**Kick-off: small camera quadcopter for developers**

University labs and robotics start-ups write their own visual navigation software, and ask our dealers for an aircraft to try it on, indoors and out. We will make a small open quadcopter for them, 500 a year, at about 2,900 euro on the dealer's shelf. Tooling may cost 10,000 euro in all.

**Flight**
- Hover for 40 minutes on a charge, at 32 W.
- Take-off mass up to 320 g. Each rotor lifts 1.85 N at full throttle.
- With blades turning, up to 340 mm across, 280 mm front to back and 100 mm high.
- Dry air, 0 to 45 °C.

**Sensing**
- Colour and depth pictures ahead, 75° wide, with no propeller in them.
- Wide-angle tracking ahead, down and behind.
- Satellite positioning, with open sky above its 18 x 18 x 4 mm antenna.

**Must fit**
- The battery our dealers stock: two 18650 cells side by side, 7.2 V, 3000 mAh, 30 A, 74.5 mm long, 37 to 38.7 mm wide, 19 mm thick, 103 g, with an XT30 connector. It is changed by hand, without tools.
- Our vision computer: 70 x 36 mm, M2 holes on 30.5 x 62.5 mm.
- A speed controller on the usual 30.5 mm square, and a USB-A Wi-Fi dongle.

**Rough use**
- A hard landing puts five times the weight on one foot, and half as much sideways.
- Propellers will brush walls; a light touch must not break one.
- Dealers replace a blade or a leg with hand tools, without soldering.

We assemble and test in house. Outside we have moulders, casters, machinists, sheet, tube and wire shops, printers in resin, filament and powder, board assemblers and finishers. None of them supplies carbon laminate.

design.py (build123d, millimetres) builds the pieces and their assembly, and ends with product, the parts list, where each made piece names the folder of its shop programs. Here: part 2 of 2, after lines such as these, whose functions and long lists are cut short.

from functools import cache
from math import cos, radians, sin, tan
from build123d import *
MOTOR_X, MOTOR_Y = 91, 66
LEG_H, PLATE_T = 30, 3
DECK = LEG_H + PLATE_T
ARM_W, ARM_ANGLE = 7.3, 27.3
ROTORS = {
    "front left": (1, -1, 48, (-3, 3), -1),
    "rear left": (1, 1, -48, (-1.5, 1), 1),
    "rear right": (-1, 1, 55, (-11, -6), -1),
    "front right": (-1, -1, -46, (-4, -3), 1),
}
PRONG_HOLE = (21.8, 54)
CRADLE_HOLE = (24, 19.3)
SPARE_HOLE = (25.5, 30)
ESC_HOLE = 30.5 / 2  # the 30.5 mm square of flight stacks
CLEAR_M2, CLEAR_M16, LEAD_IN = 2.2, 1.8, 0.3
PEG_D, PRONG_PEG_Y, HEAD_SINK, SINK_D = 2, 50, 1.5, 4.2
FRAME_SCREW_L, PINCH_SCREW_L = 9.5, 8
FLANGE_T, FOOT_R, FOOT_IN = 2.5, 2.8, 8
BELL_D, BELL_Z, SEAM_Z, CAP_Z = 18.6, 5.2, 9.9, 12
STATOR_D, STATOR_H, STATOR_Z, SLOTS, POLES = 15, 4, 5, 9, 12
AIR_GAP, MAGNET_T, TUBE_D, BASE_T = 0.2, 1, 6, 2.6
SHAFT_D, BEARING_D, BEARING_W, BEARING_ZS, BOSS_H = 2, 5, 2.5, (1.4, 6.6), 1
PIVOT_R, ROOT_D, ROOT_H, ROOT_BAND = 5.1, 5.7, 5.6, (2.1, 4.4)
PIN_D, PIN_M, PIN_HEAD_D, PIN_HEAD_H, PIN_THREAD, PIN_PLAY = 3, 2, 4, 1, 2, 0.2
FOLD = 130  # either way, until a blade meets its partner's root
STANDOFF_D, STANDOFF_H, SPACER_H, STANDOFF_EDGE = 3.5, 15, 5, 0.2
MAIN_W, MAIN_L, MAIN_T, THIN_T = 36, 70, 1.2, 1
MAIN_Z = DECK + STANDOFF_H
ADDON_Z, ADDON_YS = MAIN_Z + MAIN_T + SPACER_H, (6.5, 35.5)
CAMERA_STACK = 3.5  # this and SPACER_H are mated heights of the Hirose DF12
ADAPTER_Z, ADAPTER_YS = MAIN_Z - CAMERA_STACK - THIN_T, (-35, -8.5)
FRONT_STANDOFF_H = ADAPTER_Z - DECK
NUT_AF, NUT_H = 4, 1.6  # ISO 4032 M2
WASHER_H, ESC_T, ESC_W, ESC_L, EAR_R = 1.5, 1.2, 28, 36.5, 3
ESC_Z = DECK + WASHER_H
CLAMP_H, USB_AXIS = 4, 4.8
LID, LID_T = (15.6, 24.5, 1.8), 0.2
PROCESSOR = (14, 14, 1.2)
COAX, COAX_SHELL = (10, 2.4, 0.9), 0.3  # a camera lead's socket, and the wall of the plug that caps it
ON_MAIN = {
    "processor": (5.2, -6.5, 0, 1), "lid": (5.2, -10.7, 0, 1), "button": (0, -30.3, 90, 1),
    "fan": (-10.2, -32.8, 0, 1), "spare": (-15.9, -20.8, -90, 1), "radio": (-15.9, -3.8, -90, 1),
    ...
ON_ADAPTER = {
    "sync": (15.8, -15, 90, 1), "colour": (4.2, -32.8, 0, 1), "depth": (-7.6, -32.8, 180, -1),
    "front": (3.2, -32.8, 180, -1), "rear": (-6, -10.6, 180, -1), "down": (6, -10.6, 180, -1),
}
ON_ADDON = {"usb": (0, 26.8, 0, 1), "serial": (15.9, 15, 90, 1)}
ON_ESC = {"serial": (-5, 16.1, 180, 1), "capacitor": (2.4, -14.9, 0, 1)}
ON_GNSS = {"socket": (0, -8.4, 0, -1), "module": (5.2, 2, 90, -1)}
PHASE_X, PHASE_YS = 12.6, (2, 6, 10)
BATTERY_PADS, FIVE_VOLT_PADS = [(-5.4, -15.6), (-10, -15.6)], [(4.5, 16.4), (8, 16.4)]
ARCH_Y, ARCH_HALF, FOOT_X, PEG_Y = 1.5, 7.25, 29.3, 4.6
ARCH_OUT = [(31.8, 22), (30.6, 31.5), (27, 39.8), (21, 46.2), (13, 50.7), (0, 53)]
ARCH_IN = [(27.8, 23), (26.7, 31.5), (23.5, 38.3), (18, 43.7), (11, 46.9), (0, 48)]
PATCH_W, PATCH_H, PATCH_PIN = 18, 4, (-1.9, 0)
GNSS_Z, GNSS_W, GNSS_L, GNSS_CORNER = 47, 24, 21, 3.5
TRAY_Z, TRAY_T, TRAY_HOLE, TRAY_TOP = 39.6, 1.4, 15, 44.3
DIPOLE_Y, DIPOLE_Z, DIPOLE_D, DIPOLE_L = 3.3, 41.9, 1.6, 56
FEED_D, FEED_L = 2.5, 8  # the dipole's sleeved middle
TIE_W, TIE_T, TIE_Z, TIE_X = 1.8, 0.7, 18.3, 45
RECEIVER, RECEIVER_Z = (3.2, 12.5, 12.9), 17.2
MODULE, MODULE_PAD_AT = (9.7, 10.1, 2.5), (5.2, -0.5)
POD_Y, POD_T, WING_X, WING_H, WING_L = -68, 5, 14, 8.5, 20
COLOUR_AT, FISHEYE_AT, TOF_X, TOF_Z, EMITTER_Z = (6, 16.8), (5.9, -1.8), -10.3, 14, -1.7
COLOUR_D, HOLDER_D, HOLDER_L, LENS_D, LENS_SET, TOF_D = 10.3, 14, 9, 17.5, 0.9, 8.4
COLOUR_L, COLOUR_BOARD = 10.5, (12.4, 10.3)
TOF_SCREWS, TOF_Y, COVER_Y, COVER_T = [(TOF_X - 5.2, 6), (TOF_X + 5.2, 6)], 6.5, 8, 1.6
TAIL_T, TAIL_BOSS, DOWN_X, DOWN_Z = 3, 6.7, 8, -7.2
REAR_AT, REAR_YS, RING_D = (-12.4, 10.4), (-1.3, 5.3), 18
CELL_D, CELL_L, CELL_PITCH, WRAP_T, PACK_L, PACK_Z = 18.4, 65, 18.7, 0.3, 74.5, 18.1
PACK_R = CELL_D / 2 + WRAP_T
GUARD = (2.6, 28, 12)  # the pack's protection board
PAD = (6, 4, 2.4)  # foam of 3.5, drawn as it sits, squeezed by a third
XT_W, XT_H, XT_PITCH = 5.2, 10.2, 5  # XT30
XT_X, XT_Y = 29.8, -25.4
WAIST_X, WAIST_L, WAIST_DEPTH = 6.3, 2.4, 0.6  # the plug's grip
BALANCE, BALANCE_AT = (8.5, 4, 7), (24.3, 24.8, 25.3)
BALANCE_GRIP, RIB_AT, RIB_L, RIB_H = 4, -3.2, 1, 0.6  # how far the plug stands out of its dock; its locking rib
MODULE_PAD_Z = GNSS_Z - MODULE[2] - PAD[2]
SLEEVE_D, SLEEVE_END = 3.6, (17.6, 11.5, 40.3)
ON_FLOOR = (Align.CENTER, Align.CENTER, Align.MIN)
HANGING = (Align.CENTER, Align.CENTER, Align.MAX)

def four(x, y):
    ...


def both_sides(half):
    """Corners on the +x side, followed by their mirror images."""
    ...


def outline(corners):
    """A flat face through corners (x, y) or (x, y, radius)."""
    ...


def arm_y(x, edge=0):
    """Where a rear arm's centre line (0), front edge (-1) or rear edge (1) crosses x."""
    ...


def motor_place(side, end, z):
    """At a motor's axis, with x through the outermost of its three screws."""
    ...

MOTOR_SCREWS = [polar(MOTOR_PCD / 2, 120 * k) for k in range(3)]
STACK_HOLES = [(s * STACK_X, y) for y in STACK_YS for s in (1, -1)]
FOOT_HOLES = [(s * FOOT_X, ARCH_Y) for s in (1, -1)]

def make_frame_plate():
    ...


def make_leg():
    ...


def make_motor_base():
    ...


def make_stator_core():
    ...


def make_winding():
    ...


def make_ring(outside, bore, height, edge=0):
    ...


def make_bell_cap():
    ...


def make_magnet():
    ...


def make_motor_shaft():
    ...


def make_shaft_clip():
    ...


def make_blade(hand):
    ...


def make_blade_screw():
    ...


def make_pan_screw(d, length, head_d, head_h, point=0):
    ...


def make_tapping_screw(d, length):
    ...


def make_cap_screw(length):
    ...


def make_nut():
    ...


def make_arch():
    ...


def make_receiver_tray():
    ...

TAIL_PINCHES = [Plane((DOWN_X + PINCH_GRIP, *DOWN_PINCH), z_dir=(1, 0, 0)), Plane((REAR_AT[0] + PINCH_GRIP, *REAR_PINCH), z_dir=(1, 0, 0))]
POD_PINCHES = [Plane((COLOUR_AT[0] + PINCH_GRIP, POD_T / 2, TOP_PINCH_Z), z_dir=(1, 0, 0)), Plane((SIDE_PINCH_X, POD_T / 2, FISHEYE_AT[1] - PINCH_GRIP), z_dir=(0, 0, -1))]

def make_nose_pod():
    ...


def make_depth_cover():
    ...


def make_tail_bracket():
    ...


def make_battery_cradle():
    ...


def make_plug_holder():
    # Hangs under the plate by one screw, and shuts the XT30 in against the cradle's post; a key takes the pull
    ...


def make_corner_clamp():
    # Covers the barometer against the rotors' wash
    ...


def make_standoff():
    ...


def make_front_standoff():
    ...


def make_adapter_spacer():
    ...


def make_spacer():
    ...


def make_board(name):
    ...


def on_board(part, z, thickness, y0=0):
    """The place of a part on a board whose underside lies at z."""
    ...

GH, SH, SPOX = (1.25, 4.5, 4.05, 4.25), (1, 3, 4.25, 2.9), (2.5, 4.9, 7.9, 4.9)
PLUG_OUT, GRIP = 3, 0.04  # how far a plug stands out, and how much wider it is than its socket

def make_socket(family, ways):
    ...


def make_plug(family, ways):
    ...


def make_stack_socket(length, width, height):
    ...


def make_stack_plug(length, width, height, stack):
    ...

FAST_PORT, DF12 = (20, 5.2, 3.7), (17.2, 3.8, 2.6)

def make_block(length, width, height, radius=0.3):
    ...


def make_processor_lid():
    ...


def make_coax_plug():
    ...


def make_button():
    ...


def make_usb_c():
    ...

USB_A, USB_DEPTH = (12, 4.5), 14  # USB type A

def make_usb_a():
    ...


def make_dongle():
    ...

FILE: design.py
def make_capacitor():
    with BuildPart() as can:
        Box(6.6, 6.6, 1, align=ON_FLOOR)
        Cylinder(3.15, 5.8, align=ON_FLOOR)
        fillet(can.edges().group_by(Axis.Z)[-1], 0.4)
    return can.part


def make_patch():
    with BuildPart() as patch:
        with BuildSketch():
            RectangleRounded(PATCH_W, PATCH_W, 1.2)
        extrude(amount=PATCH_H - 0.1)
        with Locations(PATCH_PIN):
            Cylinder(0.4, THIN_T + 0.5, align=HANGING)
    return patch.part


def make_patch_electrode():
    with BuildPart() as silver:
        extrude(outline([(-7.3, -6.6), (5.2, -6.6), (6.4, -5.4), (6.4, 6.6), (-6.1, 6.6), (-7.3, 5.4)]), 0.1)
        with Locations(PATCH_PIN):
            Cylinder(2, 0.6, align=ON_FLOOR)
        fillet(silver.edges().group_by(Axis.Z)[-1], 0.45)
    return silver.part


def make_control_receiver():
    with BuildPart() as receiver:  # a board in shrink sleeve, with its aerial socket on top
        with Locations((RECEIVER[0] / 2, 0)):
            Box(*RECEIVER, align=ON_FLOOR)
        fillet(receiver.edges().filter_by(Axis.Z).group_by(Axis.X)[-1], 1.3)
        with Locations((RECEIVER[0] / 2 + 0.8, 1, RECEIVER[2])):
            Cylinder(1.1, 2.4)
        with Locations((RECEIVER[0], -0.5, 7)):
            Box(0.8, 6, 5)
    return receiver.part


def make_dipole():
    with BuildPart() as dipole:
        with BuildSketch(Plane.YZ):
            Circle(DIPOLE_D / 2)
        extrude(amount=DIPOLE_L / 2, both=True)
        fillet(dipole.edges().filter_by(GeomType.CIRCLE), 0.4)
        Cylinder(FEED_D / 2, FEED_L, rotation=(0, 90, 0))
    return dipole.part


# Cameras look along their own +z

def make_tracking_sensor():
    with BuildPart() as sensor:
        Cylinder(HOLDER_D / 2, HOLDER_L, align=HANGING)
        Cylinder(6, HOLDER_L - 2, align=HANGING, mode=Mode.SUBTRACT)  # M12 x 0.5 lens mount
    return sensor.part


def camera_socket(width):
    """The place of the micro-coax socket on the back of a camera's board."""
    return Pos(width / 2 - 1.8, 0, -THIN_T) * Rot(180, 0, 0) * Rot(0, 0, 90)


DEPTH_SOCKET = Pos(0, EMITTER_Z - TOF_Z - 1.3, -THIN_T) * Rot(180, 0, 0)


def make_camera_board(width, height):
    with BuildPart() as board:
        with BuildSketch():
            RectangleRounded(width, height, 0.8)
        extrude(amount=-THIN_T)
        with Locations(camera_socket(width)):
            Box(*COAX, align=ON_FLOOR)
    return board.part


def make_fisheye_lens():
    with BuildPart() as lens:
        with BuildSketch(Plane.XZ):
            add(outline([(0, -5.5), (6, -5.5), (6, 0.3), (LENS_D / 2, 0.3), (LENS_D / 2, 2.8, 0.4), (6.7, 2.8), (6.7, 2.45), (7.1, 2.3), (7.1, 1.6), (3, 1.6), (2.6, 0.2), (0, 0.2)]))
        revolve(axis=Axis.Z)
    return lens.part


def make_lens_glass(d, rim, dome):
    with BuildPart() as glass:
        with BuildSketch(Plane.XZ):
            with BuildLine():
                Polyline((0, rim + dome), (0, 0), (d / 2, 0), (d / 2, rim))
                TangentArc((0, rim + dome), (d / 2, rim), tangent=(1, 0))
            make_face()
        revolve(axis=Axis.Z)
    return glass.part


def make_colour_camera():
    with BuildPart() as camera:
        with BuildSketch(Plane.XZ):
            add(outline([(0, -COLOUR_L), (COLOUR_D / 2, -COLOUR_L), (COLOUR_D / 2, 1, 0.3), (3.6, 1), (3.6, 0.3), (0, 0.3)]))
        revolve(axis=Axis.Z)
    return camera.part


def make_colour_bezel():
    with BuildPart() as bezel:
        with BuildSketch(Plane.XZ):
            add(outline([(1.1, 0), (3.6, 0), (3.6, 0.6), (1.1, 0.2)]))
        revolve(axis=Axis.Z)
    return bezel.part


def make_depth_module():
    with BuildPart() as module:  # origin on the face of its board, under the lens
        drop = TOF_Z - EMITTER_Z
        with BuildSketch():
            with Locations((0, -drop / 2)):
                RectangleRounded(14.6, drop + 11, 2.5)
            with Locations(*[(x - TOF_X, z - TOF_Z) for x, z in TOF_SCREWS]):
                Circle(0.95, mode=Mode.SUBTRACT)
        extrude(amount=-THIN_T)
        with BuildSketch(Plane.XZ):
            add(outline([(0, 0), (TOF_D / 2, 0), (TOF_D / 2, TOF_Y + 1.7, 0.3), (3.6, TOF_Y + 1.7), (3.5, TOF_Y + 1.4), (3.1, TOF_Y + 1.4), (3.1, TOF_Y + 0.9), (0, TOF_Y + 0.9)]))
        revolve(axis=Axis.Z)
        with Locations(DEPTH_SOCKET):
            Box(*COAX, align=ON_FLOOR)
    return module.part


def make_emitter():
    with BuildPart() as emitter:
        Box(5.2, 5.2, TOF_Y - 2.7, align=ON_FLOOR)
        chamfer(emitter.edges().group_by(Axis.Z)[-1], 0.3)
        with Locations((0.2, 0.4)):
            Box(2.6, 2.8, TOF_Y - 2.5, align=ON_FLOOR)
    return emitter.part


# The pack's cells lie along x

def pack_face(r):
    with BuildSketch() as face:
        SlotCenterToCenter(CELL_PITCH, 2 * r)
    return face.sketch


def make_pack_wrap():
    with BuildPart() as wrap:
        extrude(Plane.YZ * pack_face(PACK_R), PACK_L / 2, both=True)
        fillet(wrap.edges().group_by(Axis.X)[0] + wrap.edges().group_by(Axis.X)[-1], 2.2)
        extrude(Plane.YZ * pack_face(CELL_D / 2), CELL_L / 2 + 1.5, both=True, mode=Mode.SUBTRACT)
        extrude(Plane.YZ * pack_face(PACK_R - 1.6), PACK_L, both=True, mode=Mode.SUBTRACT)
    return wrap.part


def make_pack_end(hollow):
    with BuildPart() as end:
        extrude(Plane.YZ * pack_face(PACK_R - 1.6), (PACK_L - CELL_L) / 2 - 0.2)
        fillet(end.edges().group_by(Axis.X)[-1], 0.3)
        if hollow:  # room for the protection board
            Box(*GUARD, align=(Align.MIN, Align.CENTER, Align.CENTER), mode=Mode.SUBTRACT)
    return end.part


def make_cell():
    with BuildPart() as cell:  # 18650
        Cylinder(CELL_D / 2, CELL_L - 1.2, align=ON_FLOOR)
        chamfer(cell.edges().filter_by(GeomType.CIRCLE), 0.4)
        Cylinder(3.3, CELL_L, align=ON_FLOOR)
    return cell.part


def make_xt30(male):
    """Either half of an XT30, standing on edge; they meet at x = 0, the male on the -x side."""
    way, body = (-1, 8) if male else (1, 7.5)
    with BuildPart() as half:
        with BuildSketch(Plane.YZ):
            RectangleRounded(XT_W, XT_H, 1.3)
        extrude(amount=way * body)
        with BuildSketch(Plane.YZ):
            RectangleRounded(XT_W - 1.4 + (0 if male else GRIP), XT_H - 1.4, 1)
        extrude(amount=-5, mode=Mode.SUBTRACT if male else Mode.ADD)
        with BuildSketch(Plane.YZ.offset(way * body)), GridLocations(0, XT_PITCH, 1, 2):  # solder cups
            Circle(1.4)
        extrude(amount=way * 1.5)
        if male:
            with Locations((-WAIST_X, 0)), GridLocations(0, XT_W, 1, 2):
                Box(WAIST_L, 2 * WAIST_DEPTH, XT_H, mode=Mode.SUBTRACT)
        else:
            with Locations((body / 2 + 0.5, 0)), GridLocations(1.5, XT_W, 3, 2):  # finger ribs
                Box(0.6, 0.5, XT_H - 3, mode=Mode.SUBTRACT)
    return half.part


def make_balance_plug():
    with BuildPart() as plug:
        Box(*BALANCE)
        chamfer(plug.edges().group_by(Axis.X)[0], LEAD_IN)
        with Locations((RIB_AT, BALANCE[1] / 2, 0)):
            Box(RIB_L, 2 * RIB_H, BALANCE[2] - 2)
        with Locations((BALANCE[0] / 2 - 0.4, 0, 0)):  # finger flange
            Box(0.8, BALANCE[1] + 0.8, BALANCE[2] + 0.8)
        with Locations(*[(BALANCE[0] / 2, 0, 2 * k) for k in (-1, 0, 1)]):
            Box(1, 1.8, 1.6, mode=Mode.SUBTRACT)
    return plug.part


def make_arm_tie():
    with BuildPart() as tie:  # round the arm, which runs along y, and the sleeve on top of it
        for more, mode in ((TIE_T, Mode.ADD), (0, Mode.SUBTRACT)):
            x, r = ARM_W / 2 + more, SLEEVE_D / 2 + more
            with BuildSketch(Plane.XZ):
                add(outline(both_sides([(x, -PLATE_T - more, more + 0.02), (x, more / 3, more + 0.02), (0.62 * r, SLEEVE_D + more + 0.1, 0.9 * r)])))
            extrude(amount=TIE_W / 2, both=True, mode=mode)
        with Locations((ARM_W / 2 - 0.6, 0, -PLATE_T - 0.1)):
            Box(3, 3.2, 2.8, align=HANGING)
    return tie.part


def make_arch_tie():
    thick, broad = ARCH_OUT[0][0] - ARCH_IN[0][0] + RECEIVER[0], 2 * ARCH_HALF - 1.2
    with BuildPart() as tie:  # round the arch's leg and the control receiver
        with BuildSketch():
            RectangleRounded(thick + 2 * TIE_T, broad + 2 * TIE_T, TIE_T)
            Rectangle(thick, broad, mode=Mode.SUBTRACT)
        extrude(amount=TIE_W / 2, both=True)
        with Locations((1, broad / 2 + 0.65 + 1.4)):
            Box(3, 2.8, 3.2)
    return tie.part


# ---------------------------------------------------------------- places

UP, FORWARD, BACKWARD, DOWNWARD = Rot(0, 0, 0), Rot(90, 0, 0), Rot(-90, 0, 0), Rot(180, 0, 0)
POD, TAIL, ARCH = Pos(0, POD_Y, DECK), Pos(0, PRONG_HOLE[1], DECK), Pos(0, ARCH_Y, DECK)
STATORS = [motor_place(side, end, DECK) for side, end, *_ in ROTORS.values()]
BELLS = [Location((side * MOTOR_X, end * MOTOR_Y, DECK), (0, 0, turn)) for side, end, turn, *_ in ROTORS.values()]
PIVOTS = [bell * Rot(0, 0, half) * Pos(PIVOT_R, 0, CAP_Z) for bell in BELLS for half in (0, 180)]
FOLDS = [fold for rotor in ROTORS.values() for fold in rotor[3]]
HANDS = [rotor[4] for rotor in ROTORS.values() for _ in range(2)]
TRACKERS = [
    POD * Pos(FISHEYE_AT[0], LENS_SET, FISHEYE_AT[1]) * FORWARD,
    TAIL * Pos(DOWN_X, 0, DOWN_Z) * DOWNWARD,
    TAIL * Pos(REAR_AT[0], REAR_YS[1], REAR_AT[1]) * BACKWARD,
]
COLOUR = POD * Pos(COLOUR_AT[0], 0, COLOUR_AT[1]) * FORWARD
DEPTH = POD * Pos(TOF_X, TOF_Y, TOF_Z) * FORWARD
MAIN = {name: on_board(part, MAIN_Z, MAIN_T) for name, part in ON_MAIN.items()}
ADAPTER = {name: on_board(part, ADAPTER_Z, THIN_T) for name, part in ON_ADAPTER.items()}
ADDON = {name: on_board(part, ADDON_Z, THIN_T) for name, part in ON_ADDON.items()}
ESC = {name: on_board(part, ESC_Z, ESC_T) for name, part in ON_ESC.items()}
GNSS = {name: on_board(part, DECK + GNSS_Z, THIN_T, ARCH_Y) for name, part in ON_GNSS.items()}
PATCH = ARCH * Pos(0, 0, GNSS_Z + THIN_T)
XT = Pos(XT_X, XT_Y, LEG_H - XT_H / 2)
COAX_PORTS = ["colour", "depth", "front", "rear", "down"]
CAMERA_ENDS = {
    "colour": COLOUR * Pos(0, 0, -COLOUR_L) * camera_socket(COLOUR_BOARD[0]), "depth": DEPTH * DEPTH_SOCKET,
    **{name: at * Pos(0, 0, -HOLDER_L) * camera_socket(HOLDER_D) for name, at in zip(("front", "down", "rear"), TRACKERS)},
}


def xyz(place, x=0, y=0, z=0):
    return [round(v, 2) for v in (place * Pos(x, y, z)).position]


def lead(d, finish, points, first=None, last=None):
    """A cable on the airframe through points; first and last are its headings at the two ends."""
    spots = [Vector(*p) for p in points]
    steps = [(b - a).normalized() for a, b in zip(spots, spots[1:])]
    ways = [Vector(*first) if first else steps[0], *[a + b for a, b in zip(steps, steps[1:])], Vector(*last) if last else steps[-1]]
    return {"d": d, "finish": finish, "through": [["airframe", [round(v, 2) for v in p], [round(v, 3) for v in w.normalized()]] for p, w in zip(spots, ways)]}


def plug_tail(place, family, x=0):
    return xyz(place, x, -family[2] / 2 - PLUG_OUT + 0.4, family[3] / 2)


def motor_cables(side, end, stator):
    z = DECK + SLEEVE_D / 2 + 0.05
    root = [(35, 35.8, 35), (26.5, 26, 36.4), (20.3, 18, 38.8)] if end < 0 else [(36.5, 38, 35.1), (28.5, 33, 36.1), (21.5, 25, 37.8), (18.3, 17.5, 39.5)]
    way = [(side * x, end * y, z) for x, y, z in [(x, arm_y(x), z) for x in (82, 64, TIE_X + 2, TIE_X - 2)] + root + [SLEEVE_END]]
    cables = [lead(SLEEVE_D, "#0fb457 plastic", way)]
    for k, (finish, pad) in enumerate(zip(("red rubber", "white rubber", "black rubber"), PHASE_YS)):
        start = Vector(*SLEEVE_END) + Vector(0.9 - 0.9 * k, 0, 0)
        loop = [tuple(start), (start.X, pad + 2.2 - 1.5 * k, 40.9 + 0.3 * k), (start.X - 1.8, pad - 0.6 - k, 41.2 + 0.3 * k), (PHASE_X + 0.7, pad - 0.6 - k / 2, 39.4), (PHASE_X, pad, ESC_Z + ESC_T)]
        cables.append(lead(0.9, finish, [(side * x, end * y, z) for x, y, z in loop], (0, -end, 0), (0, 0, -1)))
        cables.append(lead(0.9, "black rubber", [xyz(stator, -10.2, 0.9 * (k - 1), SLEEVE_D / 2), xyz(stator, -5.1, 1.2 * (k - 1), STATOR_Z - 1.35)]))
    return cables


def body_cables():
    red, black, coax, end = "#e8380f rubber", "black rubber", "#a9d3b0 plastic", PACK_L / 2 - 0.2
    high, low, pad_z = xyz(XT)[2] + XT_PITCH / 2, xyz(XT)[2] - XT_PITCH / 2, ESC_Z + ESC_T
    out, into = (1, 0, 0), (-1, 0, 0)
    cables = [
        lead(3.6, black, [(XT_X + 9, XT_Y, high), (48.5, XT_Y, high - 0.5)]),
        lead(3.6, black, [(XT_X + 9, XT_Y, low), (50.5, XT_Y, low - 0.5)]),
        lead(3.2, red, [(48.5, XT_Y, high - 0.5), (60, -23.5, 26.6), (68.5, -17, 24.3), (68, -8.5, 16), (58, -7, 11), (47, -8.5, 10.3), (end, -9, 12)], out, into),
        lead(3.2, "#4d8be0 rubber", [(50.5, XT_Y, low - 0.5), (61, -24, 21.6), (69.5, -17.5, 18.6), (68, -7, 13), (58, -2.5, 10.8), (47, -3, 10.3), (end, -4, 12)], out, into),
        lead(2.2, red, [(XT_X - 9.5, XT_Y, high), (13, -27, high), (3, -30, 28.6), (-3.6, -28, 33.8), (-5.4, -21.5, 36.6), (*BATTERY_PADS[0], pad_z + 1.1)], into, (0, 1, 0)),
        lead(2.2, black, [(XT_X - 9.5, XT_Y, low), (5, -27.5, low), (-5.5, -30.5, 26.5), (-9, -28.5, 33.8), (-10, -22.5, 36.8), (*BATTERY_PADS[1], pad_z + 1.1)], into, (0, 1, 0)),
    ]
    x, y, z = BALANCE_AT
    for k, finish in enumerate((red, black, black)):
        cables.append(lead(1.5, finish, [(x + BALANCE[0] / 2 - 0.4, y, z + 2 - 2 * k), (35.5 + k, 23.4 + 0.8 * k, z + 0.7 - 1.5 * k), (43 + 1.8 * k, 18 + 0.7 * k, 22 - 0.8 * k), (46.3 + 2 * k, 10 + k, 15.8 - 0.4 * k), (43.5 + k, 3 + k, 11.5), (end, 1 + 2 * k, 10.8)], out, into))
    for k, finish in enumerate((red, black)):
        pin = plug_tail(MAIN["power"], SPOX, SPOX[0] * (k - 1.5))  # the computer's 5 V on pin 1, its ground on pin 2
        way = [(1 + 2 * k, 27, 36.3), (pin[0] + 4, 38, 36.3), (pin[0] + 1, 44, 39.8), (pin[0], 42.8, 44.5)]
        cables.append(lead(1.1, finish, [(*FIVE_VOLT_PADS[k], pad_z + 0.55), *way, pin], (0, 1, 0), (0, -1, 0)))
    for k in (-0.5, 0.5, 1.5):  # the speed controller's two serial lines and ground
        way = [(-7 - k, 25.3 - 0.4 * k, 38.3), (-12, 26.3 - 0.8 * k, 41), (-19, 25.5 - 0.8 * k, 43.5), (-25 + 0.7 * k, 21.5 - 0.4 * k, 45.3), (-25.3 + 0.7 * k, 16 + 0.7 * k, 45.9)]
        cables.append(lead(0.7, black, [plug_tail(ESC["serial"], GH, GH[0] * k), *way, plug_tail(MAIN["esc"], GH, GH[0] * k)], (0, 1, 0), out))
    for k in range(6):  # the satellite board's supply, two serial lines, the compass's two lines and ground
        first, last = plug_tail(GNSS["socket"], GH, GH[0] * (k - 2.5)), plug_tail(MAIN["radio"], GH, GH[0] * (k - 5.5))
        way = [(-2.5 - 0.8 * k, -17.5 + 0.5 * k, 77.4), (-12 + 0.2 * k, -14 + 0.7 * k, 76.8), (-17.5 + 0.5 * k, -6.5 + 0.4 * k, 74.5 - 0.4 * k), (-21.5 + 0.4 * k, 1 - 0.6 * k, 68.5 - 0.5 * k),
               (-22.6, last[1] + 1.5, 60.5), (-23.2, last[1], 55.2), (-22.5, last[1], 52.2)]
        cables.append(lead(0.7, black, [first, *way, last], (0, -1, 0), out))
    side = ARCH_IN[0][0] - RECEIVER[0] / 2 - 0.8
    for k in range(4):  # the control receiver's supply, two serial lines and ground
        last = plug_tail(MAIN["radio"], GH, GH[0] * (2.5 + k))
        way = [(-side - 0.6, 1.5 - k, DECK + RECEIVER_Z), (-26, -2.5 - k, 46.3), (-26.3, last[1] - 0.3, 47.6), (-24.5, last[1] - 0.3, 50.9)]
        cables.append(lead(0.7, black, [*way, last], (0, -0.2, -1), out))
    # The control receiver's stop line runs past the computer to the free way of the speed controller's plug
    way = [(-25.8, 8, 44.8), (-26.2, 16, 43), (-24.2, 23.2, 43), (-19, 27, 42.3), (-12, 27.4, 40.2), (-5.2, 26.2, 37.9)]
    cables.append(lead(0.7, black, [(-side - 0.6, 3.5, DECK + RECEIVER_Z), *way, plug_tail(ESC["serial"], GH, -1.5 * GH[0])], (0, 0.2, -1), (0, -1, 0)))
    cables.append(lead(1.1, black, [(-side, ARCH_Y + 1, DECK + RECEIVER_Z + RECEIVER[2] + 1.2), (-23, 4.5, 68.5), (-17.5, 6.6, 74), (-9, 7.6, 75), (-3.5, 7.4, 75), (0, ARCH_Y + DIPOLE_Y + FEED_D / 2, DECK + DIPOLE_Z)], (0.1, 0, 1)))
    # Each camera's twenty fine coaxial cores are drawn as one or two strands
    port = {name: xyz(ADAPTER[name], 0, 0, 0.9) for name in COAX_PORTS}
    socket = lambda name, along=0: xyz(CAMERA_ENDS[name], along, 0, COAX[2] + COAX_SHELL)
    for k in (-0.8, 0.8):
        x, y, z = port["colour"]
        cables.append(lead(1.6, coax, [(x + k, y - 1.5, z), (4 + k, -38 - k / 2, 46.3), (0.5 + k, -42, 47), (2.5 + k, -47, 44.8), (10, -49.5 + k, 43.4), (15.5, -52 + k / 2, 44.5 + k), (14.8, -53.2, 48.8 + k), socket("colour", -k)], (0, -1, 0)))
        x, y, z = port["down"]
        cables.append(lead(1.6, coax, [(x + k, y + 1.5, z), (x + k, 10, 42.3), (6.5 + k, 31, 42.3), (7.3 + k, 40.5, 44.3), (9 + k, 46.5, 45.4), (11 + k / 2, 51.8 + k, 41.8), socket("down", -2 * k)], (0, 1, 0)))
    cables += [
        lead(1.6, coax, [port["rear"][:1] + [port["rear"][1] + 1.5, port["rear"][2]], (-3.5, 10, 42), (0.5, 28, 41.3), (0.7, 40, 42), (-2.8, 46, 44), socket("rear")], (0, 1, 0)),
        lead(1.6, coax, [port["front"][:1] + [port["front"][1] - 1.5, port["front"][2]], (4.2, -41, 41), (8, -49, 36.5), socket("front", -2)], (0, -1, 0)),
        lead(1.6, coax, [port["depth"][:1] + [port["depth"][1] - 1.5, port["depth"][2]], (-8, -42, 40), (-9.5, -48, 34.5), (TOF_X, -54, 30.6), socket("depth")], (0, -1, 0), (0, -1, 0)),
    ]
    return cables


def copies(name, numbers):
    return [f"{name}-{n}" for n in numbers]


def blade_name(k):
    return f"{'Anticlockwise' if HANDS[k] > 0 else 'Clockwise'} blade-{HANDS[:k + 1].count(HANDS[k])}"


def motor_fixed(n):
    return [f"Motor base-{n}", f"Stator core-{n}", f"Stator winding-{n}", *copies("Bearing outer ring", (2 * n - 1, 2 * n))]


def motor_turning(n):
    return [f"Bell cap-{n}", f"Flux ring-{n}", f"Motor shaft-{n}", f"Shaft shim-{n}", f"Shaft clip-{n}", *copies("Bearing inner ring", (2 * n - 1, 2 * n)), *copies("Magnet", range(POLES * (n - 1) + 1, POLES * n + 1))]


if __name__ == "__main__":
    leg, standoff, spacer, blades = make_leg(), make_standoff(), make_spacer(), {hand: make_blade(hand) for hand in (1, -1)}
    base, core, winding, cap, magnet, shaft, clip = make_motor_base(), make_stator_core(), make_winding(), make_bell_cap(), make_magnet(), make_motor_shaft(), make_shaft_clip()
    flux_ring = make_ring(BELL_D, STATOR_D + 2 * (AIR_GAP + MAGNET_T), SEAM_Z - BELL_Z, 0.12)

    outer, inner, shim = make_ring(BEARING_D, 3.1, BEARING_W, 0.1), make_ring(3, SHAFT_D, BEARING_W), make_ring(2.9, SHAFT_D, 0.2)
    blade_screw, motor_screw, stack_screw = make_blade_screw(), make_pan_screw(1.6, 8, 3.2, 1.3), make_pan_screw(2, 8, 4, 1.6)
    frame_screw, pinch_screw, nut = make_tapping_screw(2, FRAME_SCREW_L), make_tapping_screw(1.4, PINCH_SCREW_L), make_nut()
    tray_screw, cover_screw, long_screw = make_tapping_screw(1.7, 10), make_tapping_screw(1.7, 8), make_cap_screw(14)
    sensor, sensor_board, fisheye, dome = make_tracking_sensor(), make_camera_board(HOLDER_D, HOLDER_D), make_fisheye_lens(), make_lens_glass(14.2, 0.7, 1.1)
    camera_port, camera_plug, coax_port, coax_plug = make_stack_socket(*DF12), make_stack_plug(*DF12, CAMERA_STACK), make_block(*COAX), make_coax_plug()
    washer, tie, cell, front_standoff, adapter_spacer = make_ring(5, CLEAR_M2, WASHER_H), make_arm_tie(), make_cell(), make_front_standoff(), make_adapter_spacer()
    assembly = Compound(children=[
        Pos(0, 0, LEG_H) * make_frame_plate(),  # Frame plate-1
        *[at * Pos(0, 0, -PLATE_T) * leg for at in STATORS],  # Leg
        *[at * Pos(x, y, -PLATE_T - FLANGE_T) * DOWNWARD * motor_screw for at in STATORS for x, y in MOTOR_SCREWS],  # Motor screw
        *[at * base for at in STATORS],  # Motor base
        *[at * Pos(0, 0, STATOR_Z) * core for at in STATORS],  # Stator core
        *[at * Pos(0, 0, STATOR_Z) * winding for at in STATORS],  # Stator winding
        *[at * Pos(0, 0, z) * outer for at in STATORS for z in BEARING_ZS],  # Bearing outer ring
        *[at * Pos(0, 0, z) * inner for at in BELLS for z in BEARING_ZS],  # Bearing inner ring
        *[at * Pos(0, 0, SEAM_Z) * cap for at in BELLS],  # Bell cap
        *[at * Pos(0, 0, BELL_Z) * flux_ring for at in BELLS],  # Flux ring
        *[at * Rot(0, 0, 360 / POLES * k) * Pos(0, 0, BELL_Z) * magnet for at in BELLS for k in range(POLES)],  # Magnet
        *[at * shaft for at in BELLS],  # Motor shaft
        *[at * Pos(0, 0, BEARING_ZS[0] - 0.2) * shim for at in BELLS],  # Shaft shim
        *[at * Pos(0, 0, BEARING_ZS[0] - 0.6) * clip for at in BELLS],  # Shaft clip
        *[at * Rot(0, 0, fold) * blades[1] for at, fold, hand in zip(PIVOTS, FOLDS, HANDS) if hand > 0],  # Anticlockwise blade
        *[at * Rot(0, 0, fold) * blades[-1] for at, fold, hand in zip(PIVOTS, FOLDS, HANDS) if hand < 0],  # Clockwise blade
        *[at * blade_screw for at in PIVOTS],  # Blade screw
        *[Location((s * TIE_X, e * arm_y(TIE_X), DECK), (0, 0, s * e * ARM_ANGLE - 90 * e)) * tie for s, e, *_ in ROTORS.values()],  # Arm tie
        Pos(0, 0, LEG_H) * make_battery_cradle(),  # Battery cradle-1
        *[Pos(x, y, DECK) * frame_screw for x, y in four(*CRADLE_HOLE)],  # Cradle screw
        Pos(SPARE_HOLE[0], -SPARE_HOLE[1], LEG_H) * make_plug_holder(),  # Plug holder-1
        Pos(SPARE_HOLE[0], -SPARE_HOLE[1], DECK) * frame_screw,  # Holder screw-1
        XT * make_xt30(True),  # Power plug-1
        XT * make_xt30(False),  # Battery socket-1
        Pos(*BALANCE_AT) * make_balance_plug(),  # Balance plug-1
        Pos(0, 0, PACK_Z) * make_pack_wrap(),  # Battery wrap-1
        Pos(CELL_L / 2, 0, PACK_Z) * make_pack_end(True),  # Battery lead end-1
        Pos(-CELL_L / 2, 0, PACK_Z) * Rot(0, 0, 180) * make_pack_end(False),  # Battery far end-1
        Pos((CELL_L + GUARD[0]) / 2, 0, PACK_Z - GUARD[2] / 2) * make_block(*GUARD),  # Battery protection board-1
        *[Pos(0, 0, PACK_Z) * Rot(0, 0, a) * Pos(-CELL_L / 2, CELL_PITCH / 2) * Rot(0, 90, 0) * cell for a in (0, 180)],  # Cell
        *[Pos(x, y, DECK) * washer for x, y in four(ESC_HOLE, ESC_HOLE)],  # Controller washer
        Pos(0, 0, ESC_Z) * make_board("esc"),  # Speed controller-1
        *[Pos(x, y, ESC_Z + ESC_T) * stack_screw for x, y in four(ESC_HOLE, ESC_HOLE)],  # Controller screw
        *[Pos(x, y, LEG_H - NUT_H) * nut for x, y in four(ESC_HOLE, ESC_HOLE)],  # Controller nut
        ESC["capacitor"] * make_capacitor(),  # Bulk capacitor-1
        *[at * make_socket(GH, 4) for at in (ESC["serial"], MAIN["esc"], ADDON["serial"])],  # Socket 4 way
        *[at * make_plug(GH, 4) for at in (ESC["serial"], MAIN["esc"])],  # Plug 4 way
        *[Pos(x, y, DECK) * front_standoff for x, y in STACK_HOLES[:2]],  # Front standoff
        *[Pos(x, y, DECK) * standoff for x, y in STACK_HOLES[2:]],  # Standoff
        *[Pos(x, y, LEG_H) * DOWNWARD * stack_screw for x, y in STACK_HOLES],  # Standoff screw
        Pos(0, 0, MAIN_Z) * make_board("main"),  # Main board-1
        MAIN["processor"] * make_block(*PROCESSOR),  # Processor-1
        MAIN["processor"] * Pos(0, 0, PROCESSOR[2]) * make_block(*PROCESSOR[:2], LID[2] - LID_T - PROCESSOR[2]),  # Thermal pad-1
        MAIN["lid"] * make_processor_lid(),  # Processor lid-1
        MAIN["button"] * make_button(),  # Boot button-1
        MAIN["fan"] * make_socket(SH, 2),  # Fan socket-1
        MAIN["spare"] * make_socket(GH, 8),  # Socket 8 way-1
        MAIN["radio"] * make_socket(GH, 12),  # Socket 12 way-1
        MAIN["radio"] * make_plug(GH, 12),  # Plug 12 way-1
        MAIN["addon"] * make_stack_socket(*DF12),  # Expansion socket-1
        MAIN["fast"] * make_stack_socket(*FAST_PORT),  # Fast expansion socket-1
        MAIN["usb"] * make_usb_c(),  # USB C socket-1
        MAIN["power"] * make_socket(SPOX, 4),  # Supply socket-1
        MAIN["power"] * make_plug(SPOX, 4),  # Supply plug-1
        *[MAIN[name] * camera_port for name in ("camera a", "camera b")],  # Camera socket
        Pos(0, 0, ADAPTER_Z) * make_board("adapter"),  # Camera adapter-1
        *[MAIN[name] * Pos(0, 0, CAMERA_STACK) * DOWNWARD * camera_plug for name in ("camera a", "camera b")],  # Adapter plug
        ADAPTER["sync"] * make_socket(SH, 8),  # Sync socket-1
        *[ADAPTER[name] * coax_port for name in COAX_PORTS],  # Coax socket
        *[ends[name] * coax_plug for ends in (ADAPTER, CAMERA_ENDS) for name in COAX_PORTS],  # Coax plug
        *[Pos(x, y, ADAPTER_Z + THIN_T) * adapter_spacer for x, y in STACK_HOLES[:2]],  # Adapter spacer
        Pos(*STACK_HOLES[0], MAIN_Z + MAIN_T) * make_corner_clamp(),  # Corner clamp-1
        Pos(*STACK_HOLES[0], MAIN_Z + MAIN_T + CLAMP_H) * long_screw,  # Clamp screw-1
        Pos(*STACK_HOLES[1], MAIN_Z + MAIN_T) * make_cap_screw(10),  # Board screw-1
        *[Pos(x, y, MAIN_Z + MAIN_T) * spacer for x, y in STACK_HOLES[2:]],  # Spacer
        Pos(0, 0, ADDON_Z) * make_board("addon"),  # Addon board-1
        MAIN["addon"] * Pos(0, 0, SPACER_H) * DOWNWARD * make_stack_plug(*DF12, SPACER_H),  # Expansion plug-1
        ADDON["usb"] * make_usb_a(),  # USB A socket-1
        ADDON["usb"] * Pos(0, -USB_DEPTH / 2, USB_AXIS) * make_dongle(),  # Wifi dongle-1
        *[Pos(x, y, ADDON_Z + THIN_T) * long_screw for x, y in STACK_HOLES[2:]],  # Addon screw
        ARCH * make_arch(),  # Arch-1
        *[Pos(x, y, LEG_H + HEAD_SINK) * DOWNWARD * frame_screw for x, y in FOOT_HOLES],  # Arch screw
        ARCH * Pos(0, 0, GNSS_Z) * make_board("gnss"),  # Satellite board-1
        PATCH * make_patch(),  # Patch antenna-1
        PATCH * Pos(0, 0, PATCH_H - 0.1) * make_patch_electrode(),  # Patch electrode-1
        GNSS["module"] * make_block(*MODULE),  # Satellite module-1
        GNSS["socket"] * make_socket(GH, 6),  # Socket 6 way-1
        GNSS["socket"] * make_plug(GH, 6),  # Plug 6 way-1
        ARCH * Pos(0, 0, TRAY_Z) * make_receiver_tray(),  # Receiver tray-1
        ARCH * Pos(*MODULE_PAD_AT, MODULE_PAD_Z) * make_block(*PAD),  # Foam pad-1
        *[ARCH * Pos(s * TRAY_HOLE, 0, TRAY_Z) * DOWNWARD * tray_screw for s in (1, -1)],  # Tray screw
        ARCH * Pos(0, DIPOLE_Y, DIPOLE_Z) * make_dipole(),  # Dipole-1
        ARCH * Pos(-ARCH_IN[0][0], 0, RECEIVER_Z) * make_control_receiver(),  # Control receiver-1
        ARCH * Pos((RECEIVER[0] - ARCH_IN[0][0] - ARCH_OUT[0][0]) / 2, 0, TIE_Z) * make_arch_tie(),  # Arch tie-1
        POD * make_nose_pod(),  # Nose pod-1
        TAIL * make_tail_bracket(),  # Tail bracket-1
        *[Pos(x, y, LEG_H) * DOWNWARD * frame_screw for x, y in four(*PRONG_HOLE)],  # Prong screw
        *[at * sensor for at in TRACKERS],  # Tracking camera
        *[at * Pos(0, 0, -HOLDER_L) * sensor_board for at in TRACKERS],  # Tracking camera board
        *[at * fisheye for at in TRACKERS],  # Fisheye lens
        *[at * Pos(0, 0, 1.6) * dome for at in TRACKERS],  # Fisheye glass
        COLOUR * make_colour_camera(),  # Colour camera-1
        COLOUR * Pos(0, 0, -COLOUR_L) * make_camera_board(*COLOUR_BOARD),  # Colour camera board-1
        COLOUR * Pos(0, 0, 0.3) * make_colour_bezel(),  # Colour camera bezel-1
        *[at * Location(seat) * pinch_screw for at, seats in ((POD, POD_PINCHES), (TAIL, TAIL_PINCHES)) for seat in seats],  # Pinch screw
        DEPTH * make_depth_module(),  # Depth camera-1
        DEPTH * Pos(0, 0, TOF_Y + 0.9) * make_lens_glass(6.2, 0.3, 0.4),  # Depth camera glass-1
        DEPTH * Pos(0, EMITTER_Z - TOF_Z, 0) * make_emitter(),  # Depth camera emitter-1
        POD * Pos(0, COVER_Y, 0) * make_depth_cover(),  # Depth cover-1
        *[POD * Pos(x, COVER_Y + COVER_T, z) * BACKWARD * cover_screw for x, z in TOF_SCREWS],  # Cover screw
    ])

    def made(folder, material="PA12", finish="#2b2b2e plastic", **more):
        return {"folder": folder, "material": material, "finish": finish, **more}

    def bought(name, material, finish, grams, **more):
        return {"bought": name, "material": material, "finish": finish, "grams": grams, **more}

    def thread(male, d, pitch, start, stop):
        return {"male": male, "d": d, "pitch": pitch, "from": list(start), "to": list(stop)}

    def put(names, way=None, travel=30):
        return {"put": [names] if isinstance(names, str) else names, **({"from": list(way), "travel": travel} if way else {})}

    ABOVE, BELOW, AHEAD, BEHIND, LEFT, RIGHT = (0, 0, 1), (0, 0, -1), (0, -1, 0), (0, 1, 0), (1, 0, 0), (-1, 0, 0)
    MOTOR = "brushless outrunner motor 1504, 3000 KV, 7.2 V, 4 A, 6 A peak, shaft 2"
    PACK = "Li-ion battery pack 2S1P 18650, 7.2 V 3000 mAh 30 A, with protection board and thermistor"  # a protected pack is chosen
    TRACKER, FISHEYE = "tracking camera module 1 MP, global shutter, M12 mount", "fisheye lens M12 x 0.5"
    COLOUR_UNIT, DEPTH_UNIT, PATCH_UNIT = "colour camera module 12 MP", "time-of-flight depth camera module", "ceramic GNSS patch antenna 18 x 18 x 4"
    BLACK, CREAM, WHITE, GREEN, BOARD_BLUE = "black plastic", "#e6d8b0 plastic", "white plastic", "#12843c anodised", "#1d4a66 plastic"
    ROTOR_NAMES, TWO, FOUR = list(ROTORS), (1, 2), (1, 2, 3, 4)
    BLADE_JOINTS = [f"{name} blade {k}" for name in ROTORS for k in TWO]
    TOP_OF_MAIN = ["Processor-1", "Boot button-1", "Fan socket-1", "Socket 8 way-1", "Socket 12 way-1", "Expansion socket-1", "Fast expansion socket-1"]
    UNDER_MAIN = ["USB C socket-1", "Supply socket-1", "Socket 4 way-2", *copies("Camera socket", TWO)]
    TOP_OF_ADAPTER, UNDER_ADAPTER = ["Sync socket-1", "Coax socket-1", *copies("Adapter plug", TWO)], copies("Coax socket", (2, 3, 4, 5))
    SOLDERED = {
        "Main board-1": [*TOP_OF_MAIN, *UNDER_MAIN, "Processor lid-1"],
        "Camera adapter-1": TOP_OF_ADAPTER + UNDER_ADAPTER,
        "Addon board-1": ["USB A socket-1", "Socket 4 way-3", "Expansion plug-1"],
        "Speed controller-1": ["Bulk capacitor-1", "Socket 4 way-1"],
        "Satellite board-1": ["Patch antenna-1", "Satellite module-1", "Socket 6 way-1"],
    }
    PLUGGED = [
        ("Plug 4 way-1", "Socket 4 way-1"), ("Plug 4 way-2", "Socket 4 way-2"), ("Plug 6 way-1", "Socket 6 way-1"), ("Plug 12 way-1", "Socket 12 way-1"),
        ("Supply plug-1", "Supply socket-1"), ("Adapter plug-1", "Camera socket-1"), ("Adapter plug-2", "Camera socket-2"), ("Expansion plug-1", "Expansion socket-1"),
        ("Wifi dongle-1", "USB A socket-1"), ("Battery socket-1", "Power plug-1"),
        *[(f"Coax plug-{n}", socket) for n, socket in enumerate([*copies("Coax socket", range(1, 6)), "Colour camera board-1", "Depth camera-1", *copies("Tracking camera board", (1, 3, 2))], 1)],
    ]

    product = {
        "name": "Development quadcopter",
        "yearly": 500,
        "pieces": {
            "Frame plate": made("frame_plate", "aluminium 7075-T6", "black anodised"),
            "Leg": made("leg"),
            "Battery cradle": made("battery_cradle"),
            "Plug holder": made("plug_holder"),
            "Corner clamp": made("corner_clamp"),
            "Arch": made("arch"),
            "Receiver tray": made("receiver_tray"),
            "Nose pod": made("nose_pod"),
            "Depth cover": made("depth_cover"),
            "Tail bracket": made("tail_bracket"),
            "Standoff": made("standoff", "aluminium 6061-T6", GREEN, threads=[thread(False, 2, 0.4, (0, 0, 0), (0, 0, STANDOFF_H))]),
            "Front standoff": made("front_standoff", "aluminium 6061-T6", GREEN, threads=[thread(False, 2, 0.4, (0, 0, 0), (0, 0, FRONT_STANDOFF_H))]),
            "Adapter spacer": made("adapter_spacer", "aluminium 6061-T6", GREEN),
            "Spacer": made("spacer", "aluminium 6061-T6", GREEN),
            "Main board": made("main_board", "FR4", BOARD_BLUE),
            "Addon board": made("addon_board", "FR4", BOARD_BLUE),
            "Camera adapter": made("camera_adapter", "FR4", "#b89b3c plastic"),
            "Speed controller": made("speed_controller", "FR4", BLACK),
            "Satellite board": made("satellite_board", "FR4", BOARD_BLUE),
            "Motor base": bought(MOTOR, "aluminium 7075", "black anodised", 0.9, threads=[thread(False, 1.6, 0.35, (x, y, 0), (x, y, BASE_T)) for x, y in MOTOR_SCREWS]),
            "Stator core": bought(MOTOR, "silicon steel", "#4f7d55 paint", 2.2),
            "Stator winding": bought(MOTOR, "copper", "copper", 1.6),
            "Bearing outer ring": bought(MOTOR, "bearing steel", "steel", 0.14),
            "Bearing inner ring": bought(MOTOR, "bearing steel", "steel", 0.06),
            "Bell cap": bought(MOTOR, "aluminium 7075", "black anodised", 1.4, threads=[thread(False, PIN_M, 0.4, (s * PIVOT_R, 0, CAP_Z - SEAM_Z), (s * PIVOT_R, 0, 0)) for s in (1, -1)]),
            "Flux ring": bought(MOTOR, "steel", "blackened steel", 1),
            "Magnet": bought(MOTOR, "neodymium", "nickel", 0.1),
            "Motor shaft": bought(MOTOR, "stainless steel", "stainless steel", 0.28),
            "Shaft shim": bought(MOTOR, "brass", "brass", 0.006),
            "Shaft clip": bought(MOTOR, "spring steel", "blackened steel", 0.02),
            **{f"{hand} blade": bought(f"folding propeller blade 4726F, 4.7 x 2.6 inch, {hand.lower()}", "PA6-GF30", "#4a4d53 plastic", 0.55) for hand in ("Anticlockwise", "Clockwise")},
            "Blade screw": bought("propeller shoulder screw M2, shoulder 3 x 4.6, cross recess, with locking patch", "stainless steel", "stainless steel", 0.38, threads=[thread(True, PIN_M, 0.4, (0, 0, 0), (0, 0, -PIN_THREAD))]),
            # All screws that go into metal take thread lock, and so do the fisheye lenses once they are focused
            "Motor screw": {"bought": "ISO7045 M1.6x8", "finish": "stainless steel"},
            "Standoff screw": {"bought": "ISO7045 M2x8", "finish": "stainless steel"},
            "Board screw": {"bought": "ISO4762 M2x10", "finish": "stainless steel"},
            **{f"{name} screw": {"bought": "ISO4762 M2x14", "finish": "stainless steel"} for name in ("Clamp", "Addon")},
            **{f"{name} screw": {"bought": f"TAPPING 2x{FRAME_SCREW_L}", "finish": "stainless steel"} for name in ("Cradle", "Holder", "Arch", "Prong")},
            "Controller screw": {"bought": "ISO7045 M2x8", "finish": "stainless steel"},
            "Controller nut": {"bought": "ISO4032 M2", "finish": "stainless steel"},
            "Tray screw": {"bought": "TAPPING 1.7x10", "finish": "stainless steel"},
            "Cover screw": {"bought": "TAPPING 1.7x8", "finish": "stainless steel"},
            "Pinch screw": {"bought": f"TAPPING 1.4x{PINCH_SCREW_L}", "finish": "stainless steel"},
            "Controller washer": bought("nylon washer 2.2 x 5 x 1.5", "PA6", BLACK, 0.02),
            "Foam pad": bought("foam pad 6 x 4 x 3.5, self-adhesive", "foam", "black rubber", 0.01),
            "Arm tie": bought("cable tie 1.8 x 70, nylon", "PA66", BLACK, 0.08, flexible=True),
            "Arch tie": bought("cable tie 1.8 x 100, nylon", "PA66", BLACK, 0.1, flexible=True),
            "Battery wrap": bought(PACK, "PVC", "#8fcb3c plastic", 4),
            **{f"Battery {name} end": bought(PACK, "card", WHITE, 1) for name in ("lead", "far")},
            "Battery protection board": bought(PACK, "FR4", "green plastic", 2),
            "Cell": bought(PACK, "steel", "#2f8a4b plastic", 46.6),
            "Battery socket": bought("XT30 socket, 15 A, 30 A peak", "PA6", "#f0b81c plastic", 1),
            "Power plug": bought("XT30 plug, 15 A, 30 A peak", "PA6", "#f0b81c plastic", 1),
            "Balance plug": bought("balance plug, 3 way", "PA6", BLACK, 0.4),
            "Bulk capacitor": bought("polymer capacitor 220 uF 16 V, 6.3 x 5.8", "aluminium", "aluminium", 0.3),
            **{f"Socket {n} way": bought(f"JST GH socket, {n} way, side entry", "PA9T", CREAM, round(0.06 + 0.035 * n, 2)) for n in (4, 6, 8, 12)},
            **{f"Plug {n} way": bought(f"JST GH plug, {n} way", "PBT", WHITE, round(0.03 * n, 2)) for n in (4, 6, 12)},
            "Fan socket": bought("JST SH socket, 2 way, side entry", "PA9T", CREAM, 0.06),
            "Sync socket": bought("JST SH socket, 8 way, side entry", "PA9T", CREAM, 0.15),
            "Supply socket": bought("Molex SPOX 5268 header, 4 way, 3 A a pin", "PA66", CREAM, 0.5),
            "Supply plug": bought("Molex SPOX 5264 plug, 4 way, 3 A a pin", "PA66", WHITE, 0.3),
            "Expansion socket": bought("Hirose DF12C-60DS-0.5V board-to-board socket", "LCP", BLACK, 0.2),
            "Fast expansion socket": bought("Molex SlimStack 52991-0608 board-to-board socket", "LCP", BLACK, 0.5),
            "Expansion plug": bought("Hirose DF12E(5.0)-60DP-0.5V board-to-board plug, 5 stack", "LCP", BLACK, 0.3),
            "Camera socket": bought("Hirose DF12C-60DS-0.5V board-to-board socket", "LCP", BLACK, 0.2),
            "Adapter plug": bought("Hirose DF12E(3.5)-60DP-0.5V board-to-board plug, 3.5 stack", "LCP", BLACK, 0.2),
            "Coax socket": bought("micro-coax socket, 20 way, 0.4 pitch, keyed", "LCP", "nickel", 0.04),
            "Coax plug": bought("micro-coax plug, 20 way, 0.4 pitch, keyed, on its lead", "LCP", "nickel", 0.05),
            "USB C socket": bought("USB type C receptacle", "stainless steel", "stainless steel", 0.6),
            "USB A socket": bought("USB type A receptacle, raised", "steel", "nickel", 1.8),
            "Processor": bought("eight-core processor with 8 GB memory, BGA 14 x 14", "silicon", BLACK, 0.9),
            "Thermal pad": bought("thermal pad 14 x 14 x 0.5, 6 W/mK, self-adhesive", "silicone", "#8a8f99 rubber", 0.25),  # drawn as it sits, squeezed by a fifth
            "Processor lid": bought("shield can 15.6 x 24.5 x 1.8", "nickel silver", "nickel", 0.9),
            "Boot button": bought("tact switch 4.6 x 2.8, surface mount", "LCP", BLACK, 0.05),
            "Wifi dongle": bought("USB Wi-Fi dongle 2.4 and 5 GHz, 5 V 0.4 A", "ABS", WHITE, 4.5),
            "Patch antenna": bought(PATCH_UNIT, "ceramic", "#bf9a78 plastic", 5.5),
            "Patch electrode": bought(PATCH_UNIT, "silver", "#dcdcdc paint", 0.1),
            "Satellite module": bought("GNSS receiver module MAX-M10S, 3.3 V", "FR4", "nickel", 0.6),
            "Control receiver": bought("radio control receiver with two serial outputs, 5 V 0.1 A, in shrink sleeve", "FR4", "#55565c plastic", 0.8),
            "Dipole": bought("dipole aerial 2.4 GHz", "PVC", "#2478d4 plastic", 0.4, flexible=True),
            "Tracking camera": bought(TRACKER, "PC", BLACK, 0.7, threads=[thread(False, 12, 0.5, (0, 0, 0), (0, 0, 2 - HOLDER_L))]),
            "Tracking camera board": bought(TRACKER, "FR4", "#26282b paint", 0.6),
            "Fisheye lens": bought(FISHEYE, "aluminium", "black anodised", 2.3, threads=[thread(True, 12, 0.5, (0, 0, 0), (0, 0, -5.5))]),
            "Fisheye glass": bought(FISHEYE, "glass", "#17120e plastic", 0.5),
            "Colour camera": bought(COLOUR_UNIT, "PC", BLACK, 1.8),
            "Colour camera board": bought(COLOUR_UNIT, "FR4", "#b89b3c paint", 0.4),
            "Colour camera bezel": bought(COLOUR_UNIT, "glass", "#9da1a6 plastic", 0.05),
            "Depth camera": bought(DEPTH_UNIT, "FR4", BLACK, 2.4),
            "Depth camera glass": bought(DEPTH_UNIT, "glass", "#b4d48a plastic", 0.05),
            "Depth camera emitter": bought(DEPTH_UNIT, "ceramic", "#cfcac2 plastic", 0.15),
        },
        "bodies": {
            "airframe": ["Frame plate-1"],
            **{f"{name} bell": motor_turning(n) + copies("Blade screw", (2 * n - 1, 2 * n)) for n, name in enumerate(ROTORS, 1)},
            **{name: [blade_name(k)] for k, name in enumerate(BLADE_JOINTS)},
        },
        "joins": [
            *[[part, board, "solder"] for board, parts in SOLDERED.items() for part in parts],
            *[[plug, socket, "press"] for plug, socket in PLUGGED],
            *[[f"Arm tie-{n}", "Frame plate-1", "tie"] for n in FOUR],
            ["Arch tie-1", "Arch-1", "tie"],
            ["Arch tie-1", "Control receiver-1", "tie"],
            ["Foam pad-1", "Receiver tray-1", "glue"],  # both pads are self-adhesive
            ["Thermal pad-1", "Processor lid-1", "glue"],
            ["Balance plug-1", "Battery cradle-1", "snap"],
            *[[piece, "Battery cradle-1", "snap"] for piece in ("Battery wrap-1", *copies("Cell", TWO))],  # the clips reach round the cells in their wrap
            ["Colour camera-1", "Nose pod-1", "clamp"],
            ["Tracking camera-1", "Nose pod-1", "clamp"],
            ["Tracking camera-2", "Tail bracket-1", "clamp"],
            ["Tracking camera-3", "Tail bracket-1", "clamp"],
        ],
        "joints": [
            *[{"name": f"{name} rotor", "type": "hinge", "on": "airframe", "moves": f"{name} bell", "at": xyz(at, z=CAP_Z), "axis": [0, 0, 1]} for name, at in zip(ROTORS, BELLS)],
            *[{"name": name, "type": "hinge", "on": f"{ROTOR_NAMES[k // 2]} bell", "moves": name, "at": xyz(PIVOTS[k]), "axis": [0, 0, 1],
               "range": [-FOLD - FOLDS[k], FOLD - FOLDS[k]], "holds_by": "load"} for k, name in enumerate(BLADE_JOINTS)],
        ],
        # Direct drives of 3.2 mN m an ampere, cooled by their own wash. Hover: 0.70 N each at 9,200 rpm, 6 mN m and 2.1 A. Peak: 1.85 N at 15,000 rpm, 17 mN m and under 6 A
        "drives": [{"joint": f"{name} rotor", "by": [f"Stator core-{n}", f"Bell cap-{n}"], "rated": 0.013, "peak": 0.019, "speed": 90000, "brake": False} for n, name in enumerate(ROTORS, 1)],
        "balances": True,
        # Rails: battery 7.2 V, 5 A in hover and 26 A at most: pack, XT30, speed controller, which reports the voltage so that the aircraft lands in time.
        #   There is no switch or stop button: the radio disarms, and pulling the XT30 cuts everything.
        #   5 V 3 A: the speed controller's step-down converter, red and black pair, the main board's supply socket; from there the add-on board and dongle,
        #   the camera adapter, the satellite board and the control receiver. The main board makes 3.3, 1.8, 1.2, 1.1 and 0.9 V, the adapter the cameras' 2.8 and 1.8 V.
        # Motors: one three-phase bridge each on the speed controller, with gate driver, current shunt and its amplifier; three leads in a green sleeve, soldered in by colour.
        #   Back-EMF gives the angle, there is no encoder or brake; each rotor's sense is set in the controller at the test without blades.
        # Speed controller: serial lead to the 4-way socket under the main board. Satellite receiver, compass, control receiver: the 12-way socket.
        #   The control receiver's second output goes straight to the speed controller, which lets the motors turn only while the radio arms them.
        # Cameras: one 20-way micro-coax bundle each to the camera adapter, with MIPI lanes, master clock, reset, I2C, rails, frame sync and the emitter's 5 V.
        "cables": [*[c for (side, end, *_), at in zip(ROTORS.values(), STATORS) for c in motor_cables(side, end, at)], *body_cables()],
        "order": [
            put("Frame plate-1"),
            {"group": "cradle", "steps": [put("Battery cradle-1"), put(copies("Controller nut", FOUR), ABOVE)]},
            put("@cradle", BELOW),
            put(copies("Cradle screw", FOUR), ABOVE),
            {"group": "power inlet", "steps": [put("Plug holder-1"), put("Power plug-1", ABOVE)]},
            put("@power inlet", BELOW),
            put("Holder screw-1", ABOVE),
            put(copies("Front standoff", TWO) + copies("Standoff", TWO), ABOVE),
            put(copies("Standoff screw", FOUR), BELOW),
            # One arm at a time: motor and leg centre in the keyhole, and one gripper pinches both to the plate while the three screws go in
            *[step for n in FOUR for step in (put(motor_fixed(n) + motor_turning(n), ABOVE), put(f"Leg-{n}", BELOW), put(copies("Motor screw", range(3 * n - 2, 3 * n + 1)), BELOW, 40))],
            put(copies("Controller washer", FOUR), ABOVE),
            # The leads of the motors and of the XT30 are soldered into the controller's holes while it is held above its place, with nothing yet over it
            {"group": "controller", "steps": [put("Speed controller-1"), put(SOLDERED["Speed controller-1"], ABOVE), put("Plug 4 way-1", BEHIND)]},
            put("@controller", ABOVE),
            put(copies("Controller screw", FOUR), ABOVE),
            {"put": copies("Arm tie", FOUR), "in_place": "tied"},
            # The five camera leads are plugged into the adapter on the bench, and go into the aircraft with it
            {"group": "adapter", "steps": [
                put("Camera adapter-1"), put(TOP_OF_ADAPTER, ABOVE), put(UNDER_ADAPTER, BELOW), put("Coax plug-1", ABOVE),
                *[put(f"Coax plug-{n}", BELOW) for n in (2, 3, 4, 5)], put(copies("Adapter spacer", TWO), ABOVE)]},
            {"group": "lid", "steps": [put("Processor lid-1"), put("Thermal pad-1", BELOW)]},
            {"group": "computer", "steps": [
                put("Main board-1"), put(TOP_OF_MAIN, ABOVE), put("@lid", ABOVE), put(UNDER_MAIN, BELOW), put("@adapter", BELOW)]},
            put("@computer", ABOVE),
            put(["Corner clamp-1", *copies("Spacer", TWO)], ABOVE),
            put(["Clamp screw-1", "Board screw-1"], ABOVE),
            {"group": "addon", "steps": [put("Addon board-1"), put(["USB A socket-1", "Socket 4 way-3"], ABOVE), put("Expansion plug-1", BELOW), put("Wifi dongle-1", AHEAD, 40)]},
            put("@addon", ABOVE),
            put(copies("Addon screw", TWO), ABOVE),
            put("Supply plug-1", BEHIND),
            put(["Plug 4 way-2", "Plug 12 way-1"], RIGHT),
            # Each lens is screwed in and focused, and each board set parallel to its lip on a feeler, before its clamp is drawn shut
            {"group": "nose", "steps": [
                put("Nose pod-1"), put(["Depth camera-1", "Depth camera glass-1", "Depth camera emitter-1"], BEHIND), put("Depth cover-1", BEHIND), put(copies("Cover screw", TWO), BEHIND),
                put(["Colour camera-1", "Colour camera board-1", "Colour camera bezel-1"], BEHIND), put("Pinch screw-1", LEFT),
                put(["Tracking camera-1", "Tracking camera board-1"], BEHIND), put(["Fisheye lens-1", "Fisheye glass-1"], AHEAD), put("Pinch screw-2", BELOW)]},
            put("@nose", ABOVE, 50),
            put(copies("Prong screw", (1, 4)), BELOW),
            put(copies("Coax plug", (6, 7, 8)), BEHIND, 8),
            {"group": "tail", "steps": [
                put("Tail bracket-1"), put(["Tracking camera-3", "Tracking camera board-3"], AHEAD), put(["Fisheye lens-3", "Fisheye glass-3"], BEHIND), put("Pinch screw-4", LEFT, 40),
                put(["Tracking camera-2", "Tracking camera board-2"], ABOVE), put(["Fisheye lens-2", "Fisheye glass-2"], BELOW), put("Pinch screw-3", LEFT)]},
            put("@tail", ABOVE, 40),
            put(copies("Prong screw", (2, 3)), BELOW),
            put("Coax plug-9", AHEAD, 5),
            put("Coax plug-10", ABOVE),
            {"group": "satellite receiver", "steps": [put("Satellite board-1"), put(["Satellite module-1", "Socket 6 way-1"], BELOW), put(["Patch antenna-1", "Patch electrode-1"], ABOVE)]},
            {"group": "tray", "steps": [put("Receiver tray-1"), put("Foam pad-1", ABOVE)]},
            {"group": "arch", "steps": [
                put("Arch-1"), put("@satellite receiver", BELOW, 60), {"put": ["Dipole-1"], "in_place": "threaded"}, put("@tray", BELOW, 60), put(copies("Tray screw", TWO), BELOW, 60)]},
            put("@arch", ABOVE, 60),
            put(copies("Arch screw", TWO), BELOW),
            # The control receiver and the 6-way plug hang on the 12-way plug's leads, the receiver also on its line to the speed controller's plug.
            # They join the arch once it is down; to lift it, pull the 6-way plug and cut the tie
            put(["Plug 6 way-1", "Control receiver-1"], AHEAD),
            {"put": ["Arch tie-1"], "in_place": "tied"},
            put([blade_name(k) for k in range(8)], ABOVE),
            put(copies("Blade screw", range(1, 9)), ABOVE),
            put(["Battery wrap-1", "Battery protection board-1", "Battery lead end-1", "Battery far end-1", *copies("Cell", TWO)], BELOW),
            put(["Battery socket-1", "Balance plug-1"], LEFT),
        ],
        "show": [
            {"move": {name: -60 * HANDS[k] for k, name in enumerate(BLADE_JOINTS)}, "seconds": 0.8},
            {"move": {**{name: 0 for name in BLADE_JOINTS}, **{f"{name} rotor": 360 * r[4] for name, r in ROTORS.items()}}, "seconds": 1.2},
            {"move": {f"{name} rotor": 2160 * r[4] for name, r in ROTORS.items()}, "seconds": 2, "steady": True},
            {"move": {f"{name} rotor": 3960 * r[4] + 360 for name, r in ROTORS.items()}, "seconds": 2, "steady": True},
        ],
        "spec": {"grams": 285, "volts": 7.2, "watts": 32, "run_hours": 0.67,
                 "loads": [{"on": f"Motor base-{n}", "newtons": 1.85, "way": [0, 0, 1]} for n in FOUR]},
    }
